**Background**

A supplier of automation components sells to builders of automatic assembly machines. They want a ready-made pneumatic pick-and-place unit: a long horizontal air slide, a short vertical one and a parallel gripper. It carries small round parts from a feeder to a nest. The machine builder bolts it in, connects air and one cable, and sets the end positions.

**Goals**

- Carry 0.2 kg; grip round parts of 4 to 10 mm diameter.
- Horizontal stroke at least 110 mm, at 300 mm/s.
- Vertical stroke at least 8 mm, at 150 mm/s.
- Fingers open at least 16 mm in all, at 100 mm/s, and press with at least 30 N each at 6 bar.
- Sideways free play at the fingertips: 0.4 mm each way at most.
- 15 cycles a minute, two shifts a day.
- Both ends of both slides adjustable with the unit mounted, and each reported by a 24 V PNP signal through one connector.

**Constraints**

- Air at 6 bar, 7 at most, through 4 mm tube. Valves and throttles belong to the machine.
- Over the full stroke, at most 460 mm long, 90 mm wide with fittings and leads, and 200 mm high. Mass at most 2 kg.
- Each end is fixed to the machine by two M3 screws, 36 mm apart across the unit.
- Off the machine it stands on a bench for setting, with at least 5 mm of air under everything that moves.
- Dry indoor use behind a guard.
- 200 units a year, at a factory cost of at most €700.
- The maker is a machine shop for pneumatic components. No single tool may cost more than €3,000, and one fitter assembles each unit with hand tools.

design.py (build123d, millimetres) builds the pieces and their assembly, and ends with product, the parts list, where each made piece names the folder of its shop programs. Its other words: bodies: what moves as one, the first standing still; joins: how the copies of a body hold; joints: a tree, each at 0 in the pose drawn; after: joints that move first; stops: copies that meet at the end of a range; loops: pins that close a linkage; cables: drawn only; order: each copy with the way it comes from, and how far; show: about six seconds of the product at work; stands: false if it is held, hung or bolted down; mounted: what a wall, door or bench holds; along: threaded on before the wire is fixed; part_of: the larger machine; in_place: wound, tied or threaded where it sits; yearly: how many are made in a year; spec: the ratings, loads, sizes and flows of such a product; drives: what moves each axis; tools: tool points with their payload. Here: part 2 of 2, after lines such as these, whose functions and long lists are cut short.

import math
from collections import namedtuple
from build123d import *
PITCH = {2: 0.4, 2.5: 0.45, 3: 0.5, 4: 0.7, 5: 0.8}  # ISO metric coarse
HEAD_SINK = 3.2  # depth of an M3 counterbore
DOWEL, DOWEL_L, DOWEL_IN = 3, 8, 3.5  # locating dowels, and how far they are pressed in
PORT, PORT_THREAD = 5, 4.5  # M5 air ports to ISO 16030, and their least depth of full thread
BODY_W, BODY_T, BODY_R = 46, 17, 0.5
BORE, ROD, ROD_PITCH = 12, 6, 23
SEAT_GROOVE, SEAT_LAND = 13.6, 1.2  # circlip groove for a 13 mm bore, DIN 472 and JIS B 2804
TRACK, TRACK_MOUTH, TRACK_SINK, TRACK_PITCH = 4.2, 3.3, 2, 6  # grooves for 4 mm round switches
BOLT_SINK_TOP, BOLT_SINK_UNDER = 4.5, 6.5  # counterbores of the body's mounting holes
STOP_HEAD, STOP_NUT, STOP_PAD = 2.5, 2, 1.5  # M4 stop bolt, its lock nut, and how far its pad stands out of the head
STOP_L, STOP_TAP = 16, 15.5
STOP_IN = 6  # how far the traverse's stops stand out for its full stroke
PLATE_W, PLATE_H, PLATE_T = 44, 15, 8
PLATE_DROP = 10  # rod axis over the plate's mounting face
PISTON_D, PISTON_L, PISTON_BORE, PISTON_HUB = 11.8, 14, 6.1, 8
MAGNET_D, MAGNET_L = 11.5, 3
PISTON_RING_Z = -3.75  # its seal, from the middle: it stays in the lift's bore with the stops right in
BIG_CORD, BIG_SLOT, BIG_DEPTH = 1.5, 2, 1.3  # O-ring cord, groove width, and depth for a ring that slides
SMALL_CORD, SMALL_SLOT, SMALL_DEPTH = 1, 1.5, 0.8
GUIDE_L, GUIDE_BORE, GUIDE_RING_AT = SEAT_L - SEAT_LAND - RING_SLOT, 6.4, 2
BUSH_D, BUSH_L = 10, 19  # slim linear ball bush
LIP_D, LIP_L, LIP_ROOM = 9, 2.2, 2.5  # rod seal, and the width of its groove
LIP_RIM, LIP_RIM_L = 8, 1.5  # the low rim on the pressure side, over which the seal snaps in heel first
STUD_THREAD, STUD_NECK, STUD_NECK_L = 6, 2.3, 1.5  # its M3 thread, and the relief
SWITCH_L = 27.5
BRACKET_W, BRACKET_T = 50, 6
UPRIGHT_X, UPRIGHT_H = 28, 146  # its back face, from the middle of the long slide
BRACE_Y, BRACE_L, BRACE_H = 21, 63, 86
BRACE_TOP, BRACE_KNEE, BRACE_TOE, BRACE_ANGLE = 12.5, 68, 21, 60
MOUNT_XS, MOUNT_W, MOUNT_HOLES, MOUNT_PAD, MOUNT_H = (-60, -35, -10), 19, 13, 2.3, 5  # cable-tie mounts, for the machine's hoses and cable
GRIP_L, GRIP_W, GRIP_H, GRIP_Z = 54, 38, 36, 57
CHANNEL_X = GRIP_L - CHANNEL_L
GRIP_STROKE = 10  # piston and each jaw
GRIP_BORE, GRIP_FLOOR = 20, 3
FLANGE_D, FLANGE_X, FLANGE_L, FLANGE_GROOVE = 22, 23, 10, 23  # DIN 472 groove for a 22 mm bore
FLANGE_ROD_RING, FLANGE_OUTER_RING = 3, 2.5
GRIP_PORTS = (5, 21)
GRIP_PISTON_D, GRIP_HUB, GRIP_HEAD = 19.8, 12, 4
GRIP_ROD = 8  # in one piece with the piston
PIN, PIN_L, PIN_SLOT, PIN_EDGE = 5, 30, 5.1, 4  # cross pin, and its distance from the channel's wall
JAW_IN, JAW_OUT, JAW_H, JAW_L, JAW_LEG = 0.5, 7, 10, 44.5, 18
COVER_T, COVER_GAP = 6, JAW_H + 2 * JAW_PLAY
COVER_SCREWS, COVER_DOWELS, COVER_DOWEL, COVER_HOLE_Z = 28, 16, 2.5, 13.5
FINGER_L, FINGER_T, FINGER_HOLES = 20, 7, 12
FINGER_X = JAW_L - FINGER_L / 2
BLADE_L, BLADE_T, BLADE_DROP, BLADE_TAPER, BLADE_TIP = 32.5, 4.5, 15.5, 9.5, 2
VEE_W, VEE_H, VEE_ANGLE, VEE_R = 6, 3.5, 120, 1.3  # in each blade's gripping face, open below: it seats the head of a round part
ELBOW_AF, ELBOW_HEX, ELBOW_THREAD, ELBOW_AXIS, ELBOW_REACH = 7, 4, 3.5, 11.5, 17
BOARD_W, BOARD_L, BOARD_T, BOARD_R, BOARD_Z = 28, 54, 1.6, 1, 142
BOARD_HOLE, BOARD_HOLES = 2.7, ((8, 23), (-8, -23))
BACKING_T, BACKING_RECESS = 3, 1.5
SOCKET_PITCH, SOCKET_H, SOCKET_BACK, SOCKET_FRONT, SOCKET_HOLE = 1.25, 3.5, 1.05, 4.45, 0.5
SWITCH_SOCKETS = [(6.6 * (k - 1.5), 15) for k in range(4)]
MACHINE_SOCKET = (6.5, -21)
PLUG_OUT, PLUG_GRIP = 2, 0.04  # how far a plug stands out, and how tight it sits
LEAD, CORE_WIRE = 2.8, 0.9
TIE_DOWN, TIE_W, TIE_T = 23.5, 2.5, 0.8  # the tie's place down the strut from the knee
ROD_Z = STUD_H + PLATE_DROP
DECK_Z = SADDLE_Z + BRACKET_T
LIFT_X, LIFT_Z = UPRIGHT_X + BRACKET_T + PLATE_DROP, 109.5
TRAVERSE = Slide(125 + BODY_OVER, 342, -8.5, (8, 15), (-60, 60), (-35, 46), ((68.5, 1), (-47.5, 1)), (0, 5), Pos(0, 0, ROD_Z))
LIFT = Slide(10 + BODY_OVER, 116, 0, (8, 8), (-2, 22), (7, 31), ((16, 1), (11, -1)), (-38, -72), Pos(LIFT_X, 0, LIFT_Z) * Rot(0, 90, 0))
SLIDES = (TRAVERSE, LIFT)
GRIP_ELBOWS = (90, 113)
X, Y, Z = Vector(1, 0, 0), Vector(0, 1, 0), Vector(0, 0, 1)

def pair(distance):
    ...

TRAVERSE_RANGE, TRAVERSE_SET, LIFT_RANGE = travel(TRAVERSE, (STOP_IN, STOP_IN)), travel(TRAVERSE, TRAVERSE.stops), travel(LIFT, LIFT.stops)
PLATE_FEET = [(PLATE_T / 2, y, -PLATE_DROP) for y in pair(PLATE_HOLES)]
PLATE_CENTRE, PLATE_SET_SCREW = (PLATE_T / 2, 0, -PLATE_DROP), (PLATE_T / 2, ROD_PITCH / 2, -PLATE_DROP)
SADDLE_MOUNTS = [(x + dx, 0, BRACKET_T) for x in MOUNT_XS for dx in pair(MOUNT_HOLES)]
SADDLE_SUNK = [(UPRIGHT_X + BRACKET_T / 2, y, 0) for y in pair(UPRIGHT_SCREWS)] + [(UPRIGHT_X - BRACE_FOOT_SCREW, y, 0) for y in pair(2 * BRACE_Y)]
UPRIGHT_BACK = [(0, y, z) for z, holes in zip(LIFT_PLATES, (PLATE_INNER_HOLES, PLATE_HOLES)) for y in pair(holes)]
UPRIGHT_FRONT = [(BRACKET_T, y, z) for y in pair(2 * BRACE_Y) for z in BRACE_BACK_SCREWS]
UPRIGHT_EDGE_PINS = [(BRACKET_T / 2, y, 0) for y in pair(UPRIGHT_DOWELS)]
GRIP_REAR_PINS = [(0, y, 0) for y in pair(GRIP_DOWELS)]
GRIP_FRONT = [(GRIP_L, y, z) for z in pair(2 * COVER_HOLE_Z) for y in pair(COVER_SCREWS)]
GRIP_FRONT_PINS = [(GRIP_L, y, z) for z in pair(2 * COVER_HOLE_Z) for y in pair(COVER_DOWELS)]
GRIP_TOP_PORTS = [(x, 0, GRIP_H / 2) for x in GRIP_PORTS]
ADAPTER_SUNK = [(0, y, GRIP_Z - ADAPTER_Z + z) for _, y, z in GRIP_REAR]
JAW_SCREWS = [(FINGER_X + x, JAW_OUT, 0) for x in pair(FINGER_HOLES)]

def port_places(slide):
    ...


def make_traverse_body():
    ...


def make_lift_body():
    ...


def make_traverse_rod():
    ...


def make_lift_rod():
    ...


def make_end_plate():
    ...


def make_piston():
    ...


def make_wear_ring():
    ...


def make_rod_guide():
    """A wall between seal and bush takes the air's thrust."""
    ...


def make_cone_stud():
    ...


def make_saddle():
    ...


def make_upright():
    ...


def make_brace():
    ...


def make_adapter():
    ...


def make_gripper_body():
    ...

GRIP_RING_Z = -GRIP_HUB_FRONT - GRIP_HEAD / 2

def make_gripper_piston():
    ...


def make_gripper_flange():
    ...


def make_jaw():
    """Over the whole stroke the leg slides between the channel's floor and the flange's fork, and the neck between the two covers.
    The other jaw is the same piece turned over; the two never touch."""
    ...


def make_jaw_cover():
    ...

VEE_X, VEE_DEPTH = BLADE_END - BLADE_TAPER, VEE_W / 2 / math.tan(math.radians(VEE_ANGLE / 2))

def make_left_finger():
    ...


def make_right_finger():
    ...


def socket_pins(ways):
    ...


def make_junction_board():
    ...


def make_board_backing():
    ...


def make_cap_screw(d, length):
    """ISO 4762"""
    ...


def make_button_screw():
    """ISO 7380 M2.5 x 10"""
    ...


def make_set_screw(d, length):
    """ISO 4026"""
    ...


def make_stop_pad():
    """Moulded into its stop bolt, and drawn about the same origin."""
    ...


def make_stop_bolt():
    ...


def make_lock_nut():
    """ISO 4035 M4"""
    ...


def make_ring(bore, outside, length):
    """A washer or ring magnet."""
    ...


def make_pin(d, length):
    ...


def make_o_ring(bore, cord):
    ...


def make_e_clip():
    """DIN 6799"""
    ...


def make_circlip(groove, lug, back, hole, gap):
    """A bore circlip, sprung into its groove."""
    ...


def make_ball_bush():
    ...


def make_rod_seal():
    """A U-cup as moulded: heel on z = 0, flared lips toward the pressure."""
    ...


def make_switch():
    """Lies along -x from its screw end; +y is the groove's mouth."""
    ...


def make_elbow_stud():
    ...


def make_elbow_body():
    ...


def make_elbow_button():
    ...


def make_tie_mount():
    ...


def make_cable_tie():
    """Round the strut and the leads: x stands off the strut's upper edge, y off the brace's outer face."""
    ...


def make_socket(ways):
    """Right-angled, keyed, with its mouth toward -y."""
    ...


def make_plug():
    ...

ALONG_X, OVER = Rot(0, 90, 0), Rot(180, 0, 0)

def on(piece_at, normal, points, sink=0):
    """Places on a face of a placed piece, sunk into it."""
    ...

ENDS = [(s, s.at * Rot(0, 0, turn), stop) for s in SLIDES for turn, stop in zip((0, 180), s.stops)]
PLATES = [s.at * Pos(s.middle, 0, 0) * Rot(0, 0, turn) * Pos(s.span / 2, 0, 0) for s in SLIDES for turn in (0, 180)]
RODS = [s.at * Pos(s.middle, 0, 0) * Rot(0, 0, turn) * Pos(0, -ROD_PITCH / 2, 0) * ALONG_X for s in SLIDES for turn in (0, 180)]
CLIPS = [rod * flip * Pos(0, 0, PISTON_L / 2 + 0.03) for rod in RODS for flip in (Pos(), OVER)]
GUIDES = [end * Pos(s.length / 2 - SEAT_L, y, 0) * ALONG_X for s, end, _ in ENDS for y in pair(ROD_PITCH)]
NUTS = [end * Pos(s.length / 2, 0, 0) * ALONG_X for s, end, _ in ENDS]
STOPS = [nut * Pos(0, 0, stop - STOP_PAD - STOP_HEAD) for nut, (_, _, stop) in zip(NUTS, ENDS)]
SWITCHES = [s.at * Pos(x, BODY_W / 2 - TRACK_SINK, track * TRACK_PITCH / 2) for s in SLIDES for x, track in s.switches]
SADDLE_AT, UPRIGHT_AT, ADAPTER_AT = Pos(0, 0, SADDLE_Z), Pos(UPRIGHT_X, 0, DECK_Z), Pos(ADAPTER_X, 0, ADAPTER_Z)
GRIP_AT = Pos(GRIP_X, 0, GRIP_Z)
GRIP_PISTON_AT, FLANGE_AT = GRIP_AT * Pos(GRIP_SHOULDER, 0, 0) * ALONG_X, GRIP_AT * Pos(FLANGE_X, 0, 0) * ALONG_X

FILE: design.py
JAWS = [GRIP_AT * Pos(CHANNEL_X, 0, 0) * flip for flip in (Pos(), OVER)]
FINGER_AT = JAWS[0] * Pos(FINGER_X, 0, 0)
FINGER_SEATS = [place for jaw in JAWS for place in on(jaw, Y, JAW_SCREWS, -FINGER_T)]
ELBOWS = [s.at * Pos(port) * Rot(90, 0, 0) * Rot(0, 0, turn) for s in SLIDES for port, turn in zip(port_places(s), s.elbows)]
ELBOWS += [GRIP_AT * Pos(port) * Rot(0, 0, turn) for port, turn in zip(GRIP_TOP_PORTS, GRIP_ELBOWS)]
BACKING_AT = Plane((UPRIGHT_X, 0, BOARD_Z), x_dir=-Y, z_dir=-X).location
BOARD_AT = BACKING_AT * Pos(0, 0, BACKING_T)
SOCKETS = [BOARD_AT * Pos(x, y, BOARD_T) for x, y in SWITCH_SOCKETS]
BODY_BOLTS = [place for s in SLIDES for place in on(s.at, -Z, [(x, 0, -BODY_T / 2) for x in s.bolts], BOLT_SINK_UNDER)]
DOWELS = [place for s in SLIDES for place in on(s.at, Z, [(x, 0, BODY_T / 2) for x in s.dowels], DOWEL_IN)]
DOWELS += on(UPRIGHT_AT, -Z, UPRIGHT_EDGE_PINS, DOWEL_IN) + on(GRIP_AT, -X, GRIP_REAR_PINS, DOWEL_IN)
DOWELS += [place for plate in PLATES[2:] for place in on(plate, -Z, [PLATE_CENTRE], DOWEL_IN)]
STRUT_UP = Vector(math.cos(math.radians(BRACE_ANGLE)), 0, math.sin(math.radians(BRACE_ANGLE)))
STRUT_OUT = STRUT_UP.rotate(Axis.Y, -90)
TIE_AT = Vector(UPRIGHT_X - BRACE_TOP, 0, DECK_Z + BRACE_KNEE) - STRUT_UP * TIE_DOWN

if __name__ == "__main__":
    end_plate, piston, wear_ring, rod_guide = make_end_plate(), make_piston(), make_wear_ring(), make_rod_guide()
    traverse_rod, lift_rod, cone_stud, brace = make_traverse_rod(), make_lift_rod(), make_cone_stud(), make_brace()
    jaw, jaw_cover = make_jaw(), make_jaw_cover()
    piston_seal, piston_o_ring, guide_o_ring = make_o_ring(9, BIG_CORD), make_o_ring(ROD, SMALL_CORD), make_o_ring(11, SMALL_CORD)
    magnet, e_clip, ball_bush, rod_seal = make_ring(PISTON_HUB, MAGNET_D, MAGNET_L), make_e_clip(), make_ball_bush(), make_rod_seal()
    guide_circlip = make_circlip(SEAT_GROOVE, 3.1, 1.8, 1.2, 3.6)
    stop_bolt, lock_nut, stop_pad = make_stop_bolt(), make_lock_nut(), make_stop_pad()
    m3x8, m3x10, m3x12, m4x16, mount_screw = [make_cap_screw(*size) for size in ((3, 8), (3, 10), (3, 12), (4, 16), (2.5, 6))]
    rod_set_screw, switch_screw, board_screw, washer = make_set_screw(3, 6), make_set_screw(2, 4), make_button_screw(), make_ring(3.2, 7, 0.5)
    dowel, cover_dowel, finger_dowel = make_pin(DOWEL, DOWEL_L), make_pin(COVER_DOWEL, DOWEL_L), make_pin(DOWEL, 12)
    elbow_stud, elbow_body, elbow_button = make_elbow_stud(), make_elbow_body(), make_elbow_button()
    switch, tie_mount, socket, plug = make_switch(), make_tie_mount(), make_socket(3), make_plug()
    assembly = Compound(children=[
        TRAVERSE.at * make_traverse_body(),  # Traverse body-1
        LIFT.at * make_lift_body(),  # Lift body-1
        *[at * traverse_rod for at in RODS[:2]],  # Traverse rod
        *[at * lift_rod for at in RODS[2:]],  # Lift rod
        *[at * end_plate for at in PLATES],  # End plate
        *[on(at, X, [(PLATE_T, -ROD_PITCH / 2, 0)], HEAD_SINK)[0] * m3x8 for at in PLATES],  # Rod screw
        *[on(at, -Z, [PLATE_SET_SCREW], PLATE_DROP - ROD / 2 - 6)[0] * rod_set_screw for at in PLATES],  # Rod set screw
        *[at * piston for at in RODS],  # Piston
        *[at * Pos(0, 0, PISTON_RING_Z) * piston_seal for at in RODS],  # Piston seal
        *[at * Pos(0, 0, PISTON_RING_Z) * piston_o_ring for at in RODS],  # Piston O-ring
        *[at * Pos(0, 0, -MAGNET_L / 2) * magnet for at in RODS],  # Magnet
        *[at * Pos(0, 0, MAGNET_L / 2) * wear_ring for at in RODS],  # Wear ring
        *[at * e_clip for at in CLIPS],  # E-clip
        *[at * rod_guide for at in GUIDES],  # Rod guide
        *[at * Pos(0, 0, GUIDE_RING_AT) * guide_o_ring for at in GUIDES],  # Guide O-ring
        *[at * Pos(0, 0, LIP_RIM_L + LIP_ROOM) * OVER * rod_seal for at in GUIDES],  # Rod seal
        *[at * Pos(0, 0, GUIDE_L - BUSH_L) * ball_bush for at in GUIDES],  # Ball bush
        *[at * Pos(0, 0, GUIDE_L + 0.03) * guide_circlip for at in GUIDES],  # Guide circlip
        *[at * stop_bolt for at in STOPS],  # Stop bolt
        *[at * stop_pad for at in STOPS],  # Stop pad
        *[at * lock_nut for at in NUTS],  # Lock nut
        *[at * Pos(foot) * cone_stud for at in PLATES[:2] for foot in PLATE_FEET],  # Cone stud
        *[at * switch for at in SWITCHES],  # Switch
        *[on(at, Y, [(-2.5, TRACK_SINK, 0)])[0] * switch_screw for at in SWITCHES],  # Switch screw
        *[at * elbow_stud for at in ELBOWS],  # Elbow stud
        *[at * elbow_body for at in ELBOWS],  # Elbow body
        *[at * elbow_button for at in ELBOWS],  # Elbow button
        SADDLE_AT * make_saddle(),  # Saddle-1
        UPRIGHT_AT * make_upright(),  # Upright-1
        *[UPRIGHT_AT * Pos(0, y, 0) * brace for y in pair(2 * BRACE_Y)],  # Brace
        ADAPTER_AT * make_adapter(),  # Adapter-1
        *[at * m4x16 for at in BODY_BOLTS],  # Body screw
        *[at * dowel for at in DOWELS],  # Dowel
        *[at * m3x10 for at in on(SADDLE_AT, -Z, SADDLE_SUNK[:2], HEAD_SINK)],  # Upright screw
        *[at * m3x8 for at in on(SADDLE_AT, -Z, SADDLE_SUNK[2:], HEAD_SINK) + on(UPRIGHT_AT, X, UPRIGHT_FRONT, HEAD_SINK)],  # Brace screw
        *[at * m3x10 for at in on(UPRIGHT_AT, -X, UPRIGHT_BACK, HEAD_SINK)],  # Plate screw
        *[Pos(x, 0, DECK_Z) * tie_mount for x in MOUNT_XS],  # Tie mount
        *[at * mount_screw for at in on(SADDLE_AT, Z, SADDLE_MOUNTS, -MOUNT_PAD)],  # Mount screw
        GRIP_AT * make_gripper_body(),  # Gripper body-1
        *[at * m3x12 for at in on(ADAPTER_AT, -X, ADAPTER_SUNK, HEAD_SINK)],  # Gripper screw
        GRIP_PISTON_AT * make_gripper_piston(),  # Gripper piston-1
        GRIP_PISTON_AT * Pos(0, 0, GRIP_RING_Z) * make_o_ring(17, BIG_CORD),  # Gripper piston seal-1
        FLANGE_AT * make_gripper_flange(),  # Gripper flange-1
        FLANGE_AT * Pos(0, 0, FLANGE_ROD_RING) * make_o_ring(GRIP_ROD, BIG_CORD),  # Gripper rod seal-1
        FLANGE_AT * Pos(0, 0, FLANGE_OUTER_RING) * make_o_ring(17, BIG_CORD),  # Flange O-ring-1
        FLANGE_AT * Pos(0, 0, FLANGE_L + 0.03) * Rot(0, 0, 90) * make_circlip(FLANGE_GROOVE, 4.2, 2.5, 2, 5.1),  # Flange circlip-1
        JAWS[0] * Pos(PIN_EDGE, 0, -PIN_L / 2) * make_pin(PIN, PIN_L),  # Cross pin-1
        *[at * jaw for at in JAWS],  # Jaw
        *[GRIP_AT * Pos(GRIP_L, 0, 0) * flip * jaw_cover for flip in (OVER, Pos())],  # Jaw cover
        *[at * m3x10 for at in on(GRIP_AT, X, GRIP_FRONT, HEAD_SINK - COVER_T)],  # Cover screw
        *[at * cover_dowel for at in on(GRIP_AT, X, GRIP_FRONT_PINS, DOWEL_IN)],  # Cover dowel
        FINGER_AT * make_left_finger(),  # Left finger-1
        FINGER_AT * make_right_finger(),  # Right finger-1
        *[on(at, Y, [(FINGER_X, JAW_OUT, 0)], 6)[0] * finger_dowel for at in JAWS],  # Finger dowel
        *[at * washer for at in FINGER_SEATS],  # Finger washer
        *[at * Pos(0, 0, 0.5) * m3x12 for at in FINGER_SEATS],  # Finger screw
        BACKING_AT * make_board_backing(),  # Board backing-1
        BOARD_AT * make_junction_board(),  # Junction board-1
        *[BOARD_AT * Pos(x, y, BOARD_T) * board_screw for x, y in BOARD_HOLES],  # Board screw
        *[at * socket for at in SOCKETS],  # Switch socket
        BOARD_AT * Pos(*MACHINE_SOCKET, BOARD_T) * make_socket(6),  # Machine socket-1
        *[at * plug for at in SOCKETS],  # Switch plug
        Plane(TIE_AT + Y * (BRACE_Y + BRACKET_T / 2), x_dir=STRUT_OUT, z_dir=-STRUT_UP).location * make_cable_tie(),  # Cable tie-1
    ])


# ---------------------------------------------------------------- the product
def copies(piece, *numbers):
    return [f"{piece}-{n}" for n in numbers]


def each(pieces, *numbers):
    return [name for piece in pieces for name in copies(piece, *numbers)]


def rounded(vector):
    return [round(v, 3) + 0 for v in Vector(vector)]


def put(names, way=None, travel=30):
    names = [names] if isinstance(names, str) else names
    return {"put": names} if way is None else {"put": names, "from": rounded(way), "travel": travel}


def group(name, *steps):
    return {"group": name, "steps": list(steps)}


def axis_of(place, axis=Z):
    return (place * Pos(axis)).position - place.position


def rod_name(n):
    return f"Traverse rod-{n}" if n < 3 else f"Lift rod-{n - 2}"


def rod_steps(n):
    """A rod with its piston."""
    way, reach = axis_of(RODS[n - 1]), SLIDES[n > 2].span / 2 + 25
    return group(
        f"rod {n}", put(rod_name(n)),
        group(f"piston {n}", put(f"Piston-{n}"), put(f"Piston O-ring-{n}", -way, 10), put(f"Piston seal-{n}", -way, 10),
              put(f"Magnet-{n}", way, 15), put(f"Wear ring-{n}", way, 15)),
        put(f"@piston {n}", way, reach),
        *[put(f"E-clip-{k}", -axis_of(CLIPS[k - 1], X), 15) for k in (2 * n - 1, 2 * n)])


def guide_steps(n, reach):
    way = axis_of(GUIDES[n - 1])
    return [group(f"guide {n}", put(f"Rod guide-{n}"), put(f"Guide O-ring-{n}", -way, 10), put(f"Rod seal-{n}", -way, 10), put(f"Ball bush-{n}", way, 30)),
            put(f"@guide {n}", way, reach), put(f"Guide circlip-{n}", way, reach)]


def elbow_step(n):
    return put(each(ELBOW, n), axis_of(ELBOWS[n - 1]), 20)


def slide_steps(k, body):
    """Slide k, with plates, stops, fittings and switches; its rods' set screws follow once the span is set."""
    slide, two = SLIDES[k], (2 * k + 1, 2 * k + 2)
    along, up = axis_of(slide.at, X), axis_of(slide.at)
    steps = [put(body), put(copies("Dowel", *two), up, 15)]
    for n in two:
        steps += [rod_steps(n), put(f"@rod {n}", along, slide.span)]
    for n in range(4 * k + 1, 4 * k + 5):
        steps += guide_steps(n, slide.span - slide.length + 50)
    for n in two[::-1]:
        steps += [group(f"switch {n}", put(f"Switch-{n}"), put(f"Switch screw-{n}", Y, 10)), put(f"@switch {n}", along, slide.length + 30)]
    for n in two:
        out = axis_of(NUTS[n - 1])
        steps += [group(f"stop {n}", put(each(STOP, n)), put(f"Lock nut-{n}", -out, 25)), put(f"@stop {n}", out, 25),
                  put(f"End plate-{n}", out, 20), put(f"Rod screw-{n}", out, 20), elbow_step(n)]
    return steps


def by_strut(along, off, y):
    """A point beside the brace's strut, from the tie."""
    return TIE_AT + STRUT_UP * along + STRUT_OUT * off + Y * y


def lead(n, body, *points):
    """The lead of switch n, from the switch through (point, direction) to the end of its sheath below the switch sockets."""
    start = (SWITCHES[n - 1] * Pos(-SWITCH_L, 0, 0)).position
    through = [[body, rounded(start), rounded(-axis_of(SWITCHES[n - 1], X))]]
    through += [[on_body[0] if on_body else "carriage", rounded(at), rounded(Vector(way).normalized())] for at, way, *on_body in (*points, (SHEATH_ENDS[n], Z))]
    return {"d": LEAD, "finish": "#b9b7b0 plastic", "through": through}


def cores(n, socket):
    """Brown +24 V, black signal and blue 0 V, from the sheath to the plug."""
    pins = [(SOCKETS[socket - 1] * Pos(x, -SOCKET_FRONT - PLUG_OUT, SOCKET_H / 2)).position for x in socket_pins(3)]
    return [{"d": CORE_WIRE, "finish": f"{colour} plastic", "through": [["carriage", rounded(Vector(SHEATH_ENDS[n]) - (X + Y) * 0.65 * k), rounded(Z)], ["carriage", rounded(pin), rounded(Z)]]}
            for k, colour, pin in zip((-1, 0, 1), ("#9a4526", "black", "#2a68c8"), pins)]


def made(folder, material, finish, **more):
    return {"folder": folder, "material": material, "finish": finish, **more}


def bought(name, material, finish, grams, **more):
    return {"bought": name, "material": material, "finish": finish, "grams": grams, **more}


def standard(name, finish="stainless steel"):
    return {"bought": name, "finish": finish}


def thread(male, d, start, end):
    return [{"male": male, "d": d, "pitch": PITCH[d], "from": list(start), "to": list(end)}]


def stop_threads(slide):
    return [thread(False, 4, (way * slide.length / 2, 0, 0), (way * (slide.length / 2 - STOP_TAP), 0, 0))[0] for way in (1, -1)]


def turned(mm):
    """Degrees of a stop bolt."""
    return round(360 * mm / PITCH[4], 1)


def backed_off(n):
    """Lock nut n, run up to the head of its bolt."""
    return turned(ENDS[n - 1][2] - STOP_NUT - STOP_HEAD - STOP_PAD)


def stop_joints(n, body, most, **more):
    """Stop bolt n, from right in until it stands out by most, and the lock nut that is backed off for it."""
    name, nut, pair_held = STOP_NAMES[n - 1], NUTS[n - 1], [f"Lock nut-{n}", f"Stop bolt-{n}"]
    screw = {"type": "screw", "at": rounded(nut.position), "axis": rounded(axis_of(nut)), "pitch": PITCH[4], "holds_by": pair_held}
    return [{"name": name, "on": body, "moves": name, **screw, "range": [-backed_off(n), turned(most - ENDS[n - 1][2])], "after": {f"{name} nut": backed_off(n)}, **more},
            {"name": f"{name} nut", "on": name, "moves": f"{name} nut", **screw, "range": [0, backed_off(n)]}]


AIR, AIR_MOST = 0.6, 0.7  # MPa
SLIDE_AREA = 2 * math.pi / 4 * (BORE ** 2 - ROD ** 2)
GRIP_AREA = math.pi / 4 * (GRIP_BORE ** 2 - GRIP_ROD ** 2)
SHEATH_ENDS = {1: (19.5, 4, 128), 2: (16.5, 2, 128), 3: (20, 11, 128), 4: (17, 8, 128)}
ELBOW = ("Elbow stud", "Elbow body", "Elbow button")
ELBOW_NAME = "miniature push-in elbow M5, 4 mm tube, swivelling, with sealing washer, 10 bar"
STOP = ("Stop bolt", "Stop pad")
STOP_NAME = "stopper bolt M4 x 16, hexagon 7, stainless, with moulded-in polyurethane bumper, 90 shore A"
PISTON_SET = ("Piston", "Piston seal", "Piston O-ring", "Magnet", "Wear ring")
PLATE_SET = ("End plate", "Rod screw", "Rod set screw")
GUIDE_SET = ("Rod guide", "Guide O-ring", "Rod seal", "Ball bush", "Guide circlip")
STOP_NAMES = ("front stop", "rear stop", "lower stop", "upper stop")
BODY_SET = ("Switch", "Switch screw", "Body screw", *ELBOW)
ALLOY, CLEAR_ANODISED, BLACK_ANODISED = "aluminium 6061-T6", "#dcdcdf anodised aluminium", "#17181c anodised aluminium"
PIN_AT = rounded((JAWS[0] * Pos(PIN_EDGE, 0, 0)).position)
MOUTHS = [rounded((at * Pos(ELBOW_REACH - 3, 0, ELBOW_AXIS)).position) for at in ELBOWS]
CHAMBERS = [rounded((s.at * Pos(x, ROD_PITCH / 2, (BORE + ROD) / 4)).position) for s in SLIDES for x, _, _ in port_places(s)]
CHAMBERS += [rounded((GRIP_AT * Pos(x, 0, -(GRIP_BORE + GRIP_HUB) / 4)).position) for x in (GRIP_FLOOR + 1.5, GRIP_PORTS[1])]

product = {
    "name": "Pneumatic pick-and-place unit with twin-bore slides and parallel gripper",
    "yearly": 200,
    "part_of": "automatic assembly machine",  # whose guard keeps hands from the slides and jaws
    "stands": False,  # at work its end plates are screwed to the machine by their free M3 holes; off it, the unit rests on its cone studs
    "mounted": copies("End plate", 1, 2),
    "pieces": {
        "Traverse body": made("traverse_body", "aluminium 6063-T6", CLEAR_ANODISED, threads=stop_threads(TRAVERSE)),
        "Lift body": made("lift_body", "aluminium 6063-T6", CLEAR_ANODISED, threads=stop_threads(LIFT)),
        "Traverse rod": made("traverse_rod", "hardened shaft steel", "chrome"),
        "Lift rod": made("lift_rod", "hardened shaft steel", "chrome"),
        "End plate": made("end_plate", ALLOY, CLEAR_ANODISED),
        "Piston": made("piston", ALLOY, "aluminium"),
        "Wear ring": made("wear_ring", "acetal (POM)", "white plastic"),
        "Rod guide": made("rod_guide", "brass C360", "brass"),
        "Cone stud": made("cone_stud", "stainless steel 303", "stainless steel", threads=thread(True, 3, (0, 0, STUD_THREAD), (0, 0, STUD_NECK_L))),
        "Saddle": made("saddle", ALLOY, BLACK_ANODISED),
        "Upright": made("upright", ALLOY, BLACK_ANODISED),
        "Brace": made("brace", ALLOY, BLACK_ANODISED),
        "Adapter": made("adapter", ALLOY, BLACK_ANODISED),
        "Gripper body": made("gripper_body", ALLOY, "#55524f anodised aluminium"),
        "Gripper piston": made("gripper_piston", "stainless steel 303", "stainless steel"),
        "Gripper flange": made("gripper_flange", "brass C360", "brass"),
        "Jaw": made("jaw", "case-hardening steel 16MnCr5", "ground steel"),
        "Jaw cover": made("jaw_cover", "alloy steel 42CrMo4", "#4a4746 blackened steel"),
        "Left finger": made("left_finger", "stainless steel 303", "stainless steel"),
        "Right finger": made("right_finger", "stainless steel 303", "stainless steel"),
        "Junction board": made("junction_board", "FR4", "green"),
        "Board backing": made("board_backing", "acetal (POM)", "black plastic"),
        "Piston seal": {"bought": "ORING 9x1.5", "material": "rubber NBR"},
        "Piston O-ring": {"bought": "ORING 6x1", "material": "rubber NBR"},
        "Guide O-ring": {"bought": "ORING 11x1", "material": "rubber NBR"},
        "Gripper piston seal": {"bought": "ORING 17x1.5", "material": "rubber NBR"},
        "Gripper rod seal": {"bought": "ORING 8x1.5", "material": "rubber NBR"},
        "Flange O-ring": {"bought": "ORING 17x1.5", "material": "rubber NBR"},
        "Rod seal": bought("pneumatic rod seal 6 x 9 x 2.2, polyurethane u-cup, 93 shore A, 10 bar", "polyurethane rubber", "blue", 0.07),
        "Magnet": bought("ring magnet 11.5 x 8 x 3, magnetised along, bonded neodymium", "bonded neodymium", "dark grey", 1),
        "Ball bush": bought("linear ball bush 6 x 10 x 19, slim, 131 N", "bearing steel", "ground steel", 5),
        "Guide circlip": bought("bore circlip JIS B 2804 13 x 1, groove 13.6 x 1.1", "spring steel", "blackened spring steel", 0.4, flexible=True),
        "Flange circlip": bought("bore circlip DIN 472 22 x 1, groove 23 x 1.1", "spring steel", "blackened spring steel", 1.1, flexible=True),
        "E-clip": {"bought": "DIN6799 5"},
        "Stop bolt": bought(STOP_NAME, "stainless steel", "stainless steel", 2.1, threads=thread(True, 4, (0, 0, 0), (0, 0, -STOP_L))),
        "Stop pad": bought(STOP_NAME, "polyurethane rubber", "black rubber", 0.08),
        "Lock nut": standard("ISO4035 M4"),
        "Rod screw": standard("ISO4762 M3x8"),
        "Rod set screw": standard("ISO4026 M3x6"),
        "Body screw": standard("ISO4762 M4x16"),
        "Upright screw": standard("ISO4762 M3x10"),
        "Brace screw": standard("ISO4762 M3x8"),
        "Plate screw": standard("ISO4762 M3x10"),
        "Gripper screw": standard("ISO4762 M3x12"),
        "Cover screw": standard("ISO4762 M3x10"),
        "Finger screw": standard("ISO4762 M3x12"),
        "Finger washer": standard("ISO7089 M3"),
        "Mount screw": standard("ISO4762 M2.5x6"),
        "Board screw": standard("ISO7380 M2.5x10"),
        "Switch screw": standard("ISO4026 M2x4"),
        "Dowel": standard("ISO2338 3x8"),
        "Cover dowel": standard("ISO2338 2.5x8"),
        "Finger dowel": standard("ISO2338 3x12"),
        "Cross pin": bought("hardened dowel pin 5 m6 x 30, steel, ISO 8734", "hardened steel, 60 HRC", "ground steel", 4.6),
        "Elbow stud": bought(ELBOW_NAME, "brass", "nickel", 2, threads=thread(True, PORT, (0, 0, 0), (0, 0, -ELBOW_THREAD))),
        "Elbow body": bought(ELBOW_NAME, "pbt", "black plastic", 1.5),
        "Elbow button": bought(ELBOW_NAME, "pom", "white plastic", 0.2),
        "Switch": bought("magnetic cylinder sensor, 4 mm round, PNP, 24 V 50 mA, with three-core lead", "pbt", "#2b2c31 plastic", 0.8,
                         threads=thread(False, 2, (-2.5, TRACK_SINK, 0), (-2.5, -TRACK_SINK, 0))),
        "Tie mount": bought("cable tie mount 19 x 19, two screw holes", "pa66", "black plastic", 0.9),
        "Cable tie": bought("cable tie 2.5 x 100, nylon, 80 N", "pa66", "black plastic", 0.3, flexible=True),
        "Switch socket": bought("keyed board socket, 3 ways, 1.25 mm pitch, right-angled, 1 A", "pa66", "#e6e0cf plastic", 0.1),
        "Machine socket": bought("keyed board socket, 6 ways, 1.25 mm pitch, right-angled, 1 A", "pa66", "#e6e0cf plastic", 0.2),
        "Switch plug": bought("keyed crimp plug, 3 ways, 1.25 mm pitch, 1 A", "pa66", "#e6e0cf plastic", 0.05),
    },
    "bodies": {
        "frame": [*each(("Traverse rod", *PISTON_SET, *PLATE_SET), 1, 2), *each(("E-clip", "Cone stud"), 1, 2, 3, 4)],
        "carriage": [
            *each(("Traverse body", "Saddle", "Upright", "Board backing", "Junction board", "Machine socket", "Cable tie"), 1),
            *each((*BODY_SET, "Lift rod", "Brace", "Upright screw", "Board screw"), 1, 2), *each((*PISTON_SET, *PLATE_SET), 3, 4),
            *each((*GUIDE_SET, "Plate screw", "Switch socket", "Switch plug"), 1, 2, 3, 4), *copies("E-clip", 5, 6, 7, 8),
            *each(("Brace screw", "Mount screw"), *range(1, 7)), *copies("Tie mount", 1, 2, 3), *copies("Dowel", 1, 2, 5, 6, 9, 10)],
        "lift": [
            *each(("Lift body", "Adapter", "Gripper body", "Gripper flange", "Gripper rod seal", "Flange O-ring", "Flange circlip"), 1),
            *each(BODY_SET, 3, 4), *each(GUIDE_SET, 5, 6, 7, 8), *each(ELBOW, 5, 6), *copies("Dowel", 3, 4, 7, 8), *copies("Jaw cover", 1, 2),
            *each(("Gripper screw", "Cover screw", "Cover dowel"), 1, 2, 3, 4)],
        **{name: each(STOP, n) for n, name in enumerate(STOP_NAMES, 1)},
        **{f"{name} nut": copies("Lock nut", n) for n, name in enumerate(STOP_NAMES, 1)},
        "grip piston": each(("Gripper piston", "Gripper piston seal", "Cross pin"), 1),
        "left jaw": ["Jaw-1", "Left finger-1", "Finger dowel-1", *each(("Finger screw", "Finger washer"), 1, 2)],
        "right jaw": ["Jaw-2", "Right finger-1", "Finger dowel-2", *each(("Finger screw", "Finger washer"), 3, 4)],
    },
    "joins": [
        *[[f"Dowel-{n}", piece, "press"] for n, piece in enumerate(
            (*2 * ["Traverse body-1"], *2 * ["Lift body-1"], *2 * ["Upright-1"], *2 * ["Gripper body-1"], "End plate-3", "End plate-4"), 1)],
        *[[dowel, "Gripper body-1", "press"] for dowel in copies("Cover dowel", 1, 2, 3, 4)],
        *[[f"Finger dowel-{n}", f"Jaw-{n}", "press"] for n in (1, 2)],
        *[[f"Ball bush-{n}", f"Rod guide-{n}", "press"] for n in range(1, 9)],
        *[[f"Guide circlip-{n}", "Traverse body-1" if n < 5 else "Lift body-1", "snap"] for n in range(1, 9)],
        ["Flange circlip-1", "Gripper body-1", "snap"],
        *[[socket, "Junction board-1", "solder"] for socket in (*copies("Switch socket", 1, 2, 3, 4), "Machine socket-1")],
        *[[f"Switch plug-{n}", f"Switch socket-{n}", "press"] for n in (1, 2, 3, 4)],
        ["Cable tie-1", "Brace-2", "tie"],
    ],
    "joints": [
        {"name": "traverse", "type": "slide", "on": "frame", "moves": "carriage", "at": [0, ROD_PITCH / 2, ROD_Z], "axis": [1, 0, 0], "range": TRAVERSE_RANGE,
         "after": {"front stop nut": backed_off(1), "front stop": turned(STOP_IN - TRAVERSE.stops[0]),
                   "rear stop nut": backed_off(2), "rear stop": turned(STOP_IN - TRAVERSE.stops[1])}},  # 125 with both stops run in, 114 as they are set
        {"name": "lift", "type": "slide", "on": "carriage", "moves": "lift", "at": [LIFT_X, ROD_PITCH / 2, LIFT_Z], "axis": [0, 0, 1], "range": LIFT_RANGE},
        {"name": "grip", "type": "slide", "on": "lift", "moves": "grip piston", "at": rounded(FLANGE_AT.position), "axis": [1, 0, 0], "range": [0, GRIP_STROKE]},
        {"name": "left jaw", "type": "slide", "on": "lift", "moves": "left jaw", "at": PIN_AT, "axis": [0, 1, 0], "range": [0, GRIP_STROKE]},
        {"name": "right jaw", "type": "slide", "on": "lift", "moves": "right jaw", "at": PIN_AT, "axis": [0, -1, 0], "range": [0, GRIP_STROKE]},
        *[joint for n in (1, 2) for joint in stop_joints(n, "carriage", STOP_PAD + STOP_HEAD + STOP_L + 2 * STOP_NUT, comes_out=True)],
        *[joint for n in (3, 4) for joint in stop_joints(n, "lift", (LIFT.span - LIFT.length) / 2)],
    ],
    "loops": [
        {"between": ["left jaw", "grip piston"], "type": "slot", "at": PIN_AT, "axis": [0, 0, 1], "along": [1, -1, 0]},
        {"between": ["right jaw", "grip piston"], "type": "slot", "at": PIN_AT, "axis": [0, 0, 1], "along": [1, 1, 0]},
    ],
    "stops": [
        {"joint": "traverse", "at": TRAVERSE_RANGE[1], "between": ["Stop pad-1", "End plate-1"]},
        {"joint": "traverse", "at": TRAVERSE_RANGE[0], "between": ["Stop pad-2", "End plate-2"]},
        {"joint": "lift", "at": LIFT_RANGE[0], "between": ["Stop pad-3", "End plate-3"]},
        {"joint": "lift", "at": LIFT_RANGE[1], "between": ["Stop pad-4", "End plate-4"]},
        {"joint": "grip", "at": 0, "between": ["Left finger-1", "Right finger-1"]},
        {"joint": "grip", "at": GRIP_STROKE, "between": ["Gripper piston-1", "Gripper flange-1"]},
    ],
    "drives": [  # pressure times piston area; the seals take about a tenth of it, and the machine's throttles set the speed
        {"joint": "traverse", "by": ["Piston-1", "Traverse body-1"], "rated": int(AIR * SLIDE_AREA), "peak": int(AIR_MOST * SLIDE_AREA), "speed": 300},
        {"joint": "lift", "by": ["Piston-3", "Lift body-1"], "rated": int(AIR * SLIDE_AREA), "peak": int(AIR_MOST * SLIDE_AREA), "speed": 150},
        {"joint": "grip", "by": ["Gripper body-1", "Gripper piston-1"], "rated": int(AIR * GRIP_AREA), "peak": int(AIR_MOST * GRIP_AREA), "speed": 100},
    ],
    "tools": [{"on": "Left finger-1", "at": rounded((FINGER_AT * Pos(VEE_X, 0, VEE_H / 2 - BLADE_DROP)).position), "payload_kg": 0.2}],

    # Air: 6 bar from the machine's three 5/2 valves, to elbows 1 and 2 (traverse), 3 and 4 (lift), 5 and 6 (gripper); its stop button drops a dump valve.
    # One rail: 24 V DC, under 0.1 A, from the machine's controller to the six-way socket, through a 0.2 A resettable fuse and a diode to the four switches.
    # Switches 1 and 2 (traverse back and forward) and 3 and 4 (lift up and down) each reach a three-way socket by their own lead;
    # their PNP outputs leave on pins 3 to 6 of the six-way socket. There are no motors, brakes or encoders.
    # The machine's own cable and hoses loop across the traverse and are tied to the three mounts on the saddle, so the socket takes no pull.
    "cables": [
        lead(1, "carriage", ((25, 21.3, 19), (-1, 0.1, 0)), ((12, 26, 21), (-1, 0.3, 0.5)), ((1, 27.3, 35), (-0.3, -0.1, 1)), ((0.5, 21.5, 51), (0.2, -0.5, 1)),
             (by_strut(-12, -5.5, 16.3), STRUT_UP), (by_strut(0, -5, 16.5), STRUT_UP), ((17, 11, 96), (0.25, -0.35, 1)), ((19.5, 4.5, 118), Z)),
        lead(2, "carriage", ((-83.5, 28, 18.5), (-0.2, 1, -0.1)), ((-80, 36.5, 18.5), (0.8, 0.6, 0.1)), ((-67, 36, 22.5), (1, -0.45, 0.3)), ((-42, 27.5, 28.5), (1, -0.1, 0.2)),
             ((-15, 27, 37.5), (1, -0.25, 0.6)), ((-5, 19, 47), (0.4, -0.7, 0.8)), (by_strut(-12, -2.5, 15.5), STRUT_UP), (by_strut(0, -2, 16.5), STRUT_UP),
             ((13.5, 10, 98), (0.25, -0.4, 1)), ((16.5, 2.5, 119), Z)),
        lead(3, "lift", ((47, 24, 127.5), (-0.1, 0.7, 0.7), "lift"), ((38, 29, 133.5), (-1, 0, 0.1), "lift"), ((18, 26.5, 126), (-0.7, -0.15, -0.7)),
             (by_strut(21, 5, 23), (-0.2, 0, -1)), (by_strut(0, 4.3, 22.3), -STRUT_UP), (by_strut(-14, 8, 25), -STRUT_UP + Y * 0.25 + STRUT_OUT * 0.2),
             (by_strut(-24, -0.5, 28), -STRUT_OUT), (by_strut(-14, -9.5, 25.5), STRUT_UP - Y * 0.35), (by_strut(0, -8, 19.5), STRUT_UP - Y * 0.4),
             ((19.5, 12.5, 97), (0.1, -0.15, 1)), ((20, 11, 118), Z)),
        lead(4, "lift", ((41, 24, 135), (-0.15, 0.5, 1), "lift"), ((34, 27.5, 146), (-0.8, 0.1, 0.6), "lift"), ((22, 26, 149.5), (-1, -0.3, -0.2)),
             ((14, 21, 137), (-0.05, -0.15, -1)), ((13.3, 20, 112), -Z), (by_strut(16, 1.8, 21), -STRUT_UP - Z * 0.2), (by_strut(0, 1.5, 22.3), -STRUT_UP),
             (by_strut(-19, 2.5, 22.5), -STRUT_UP), (by_strut(-28, 5.5, 13), -Y + STRUT_OUT * 0.4), (by_strut(-18, 8, 5.5), STRUT_UP + Y * 0.25),
             (by_strut(0, 4.3, 16.6), STRUT_UP + Y * 0.1 - STRUT_OUT * 0.1), ((12, 12.5, 102), (0.35, -0.25, 1)), ((17, 8, 121), Z)),
        *cores(3, 1), *cores(4, 2), *cores(1, 3), *cores(2, 4),
    ],
    "order": [  # seals, bushes and jaws are greased; screws, but for the stop bolts and the switches' screws, get medium threadlocker
        *slide_steps(0, "Traverse body-1"),
        put(copies("Rod set screw", 1, 2), -Z, 15),  # with the rods' plain ends flush with the plates
        put(copies("Cone stud", 1, 2, 3, 4), -Z, 15),
        group("bracket", put("Upright-1"), put(copies("Dowel", 5, 6), -Z, 15), put("Saddle-1", -Z, 15), put(copies("Upright screw", 1, 2), -Z, 20),
              put("Brace-1", -Y, 20), put("Brace-2", Y, 20), put(copies("Brace screw", 1, 2), -Z, 20), put(copies("Brace screw", 3, 4, 5, 6), X, 20)),
        put("@bracket", Z, 20), put(copies("Body screw", 1, 2), -Z, 30),
        put(copies("Tie mount", 1, 2, 3), Z, 100), put(copies("Mount screw", *range(1, 7)), Z, 100),
        group("lift", *slide_steps(1, "Lift body-1"), put(copies("Dowel", 9, 10), -X, 15),
              group("gripper", put("Gripper body-1"), put(copies("Dowel", 7, 8), -X, 15), put(copies("Cover dowel", 1, 2, 3, 4), X, 15),
                    group("gripper piston", put("Gripper piston-1"), put("Gripper piston seal-1", -X, 10)), put("@gripper piston", X, 60),
                    group("flange", put("Gripper flange-1"), put("Gripper rod seal-1", -X, 10), put("Flange O-ring-1", X, 10)), put("@flange", X, 45),
                    put("Flange circlip-1", X, 35), group("jaws", put("Jaw-1"), put("Jaw-2", Z, 20)), put("@jaws", X, 30),
                    put("Jaw cover-1", X, 45), put(copies("Cover screw", 1, 2), X, 40), put("Cross pin-1", Z, 40),  # the pin drops onto the lower cover's tongue
                    put("Jaw cover-2", X, 45), put(copies("Cover screw", 3, 4), X, 40),
                    put("Finger dowel-1", Y, 20), put("Finger dowel-2", -Y, 20), put("Left finger-1", Y, 20), put("Right finger-1", -Y, 20),
                    put(copies("Finger washer", 1, 2), Y, 10), put(copies("Finger washer", 3, 4), -Y, 10),
                    put(copies("Finger screw", 1, 2), Y, 20), put(copies("Finger screw", 3, 4), -Y, 20), elbow_step(5), elbow_step(6),
                    put("Adapter-1", -X, 15), put(copies("Gripper screw", 1, 2, 3, 4), -X, 20)),
              put("@gripper", X, 20), put(copies("Body screw", 3, 4), -X, 30)),
        put("@lift", X, 150), put(copies("Plate screw", 1, 2, 3, 4), -X, 20),  # each plate, still free along the other's rod, finds its own dowel hole
        put(copies("Rod set screw", 3, 4), -X, 20),  # through the upright, which has now set the span
        put("Board backing-1", -X, 20),
        group("board", put("Junction board-1"), put([*copies("Switch socket", 1, 2, 3, 4), "Machine socket-1"], -X, 10)),
        put("@board", -X, 20), put(copies("Board screw", 1, 2), -X, 20), put(copies("Switch plug", 1, 2, 3, 4), -Z, 6),
        {"put": ["Cable tie-1"], "in_place": "tied"},
    ],
    "show": [
        {"move": {"lift": LIFT_RANGE[0], "grip": GRIP_STROKE}, "seconds": 0.6},
        {"move": {"traverse": TRAVERSE_SET[1]}, "seconds": 0.8},
        {"move": {"grip": 0}, "seconds": 0.5},
        {"move": {"lift": LIFT_RANGE[1]}, "seconds": 0.5},
        {"move": {"traverse": TRAVERSE_SET[0]}, "seconds": 1.3},
        {"move": {"lift": LIFT_RANGE[0]}, "seconds": 0.5},
        {"move": {"grip": GRIP_STROKE}, "seconds": 0.5},
        {"move": {"lift": LIFT_RANGE[1]}, "seconds": 0.5},
        {"move": {"traverse": 0, "lift": 0, "grip": 0}, "seconds": 1},
    ],
    "spec": {
        "grams": 1700,
        "size": [359, None, DECK_Z + UPRIGHT_H],
        "volts": 24,
        "loads": [{"in": body, "bar": 7} for body in ("Traverse body-1", "Lift body-1", "Gripper body-1")],
        "flows": [{"of": "air", "bar": 6, "in": mouth, "out": chamber, "bore": 1.5} for mouth, chamber in zip(MOUTHS, CHAMBERS)],
        "work": [{"drive": "grip", "by": "fluid", "out": "left jaw", "travel": GRIP_STROKE, "newtons": 50, "rated": int(AIR * GRIP_AREA)}],  # 35 N at the fingertips
    },
}
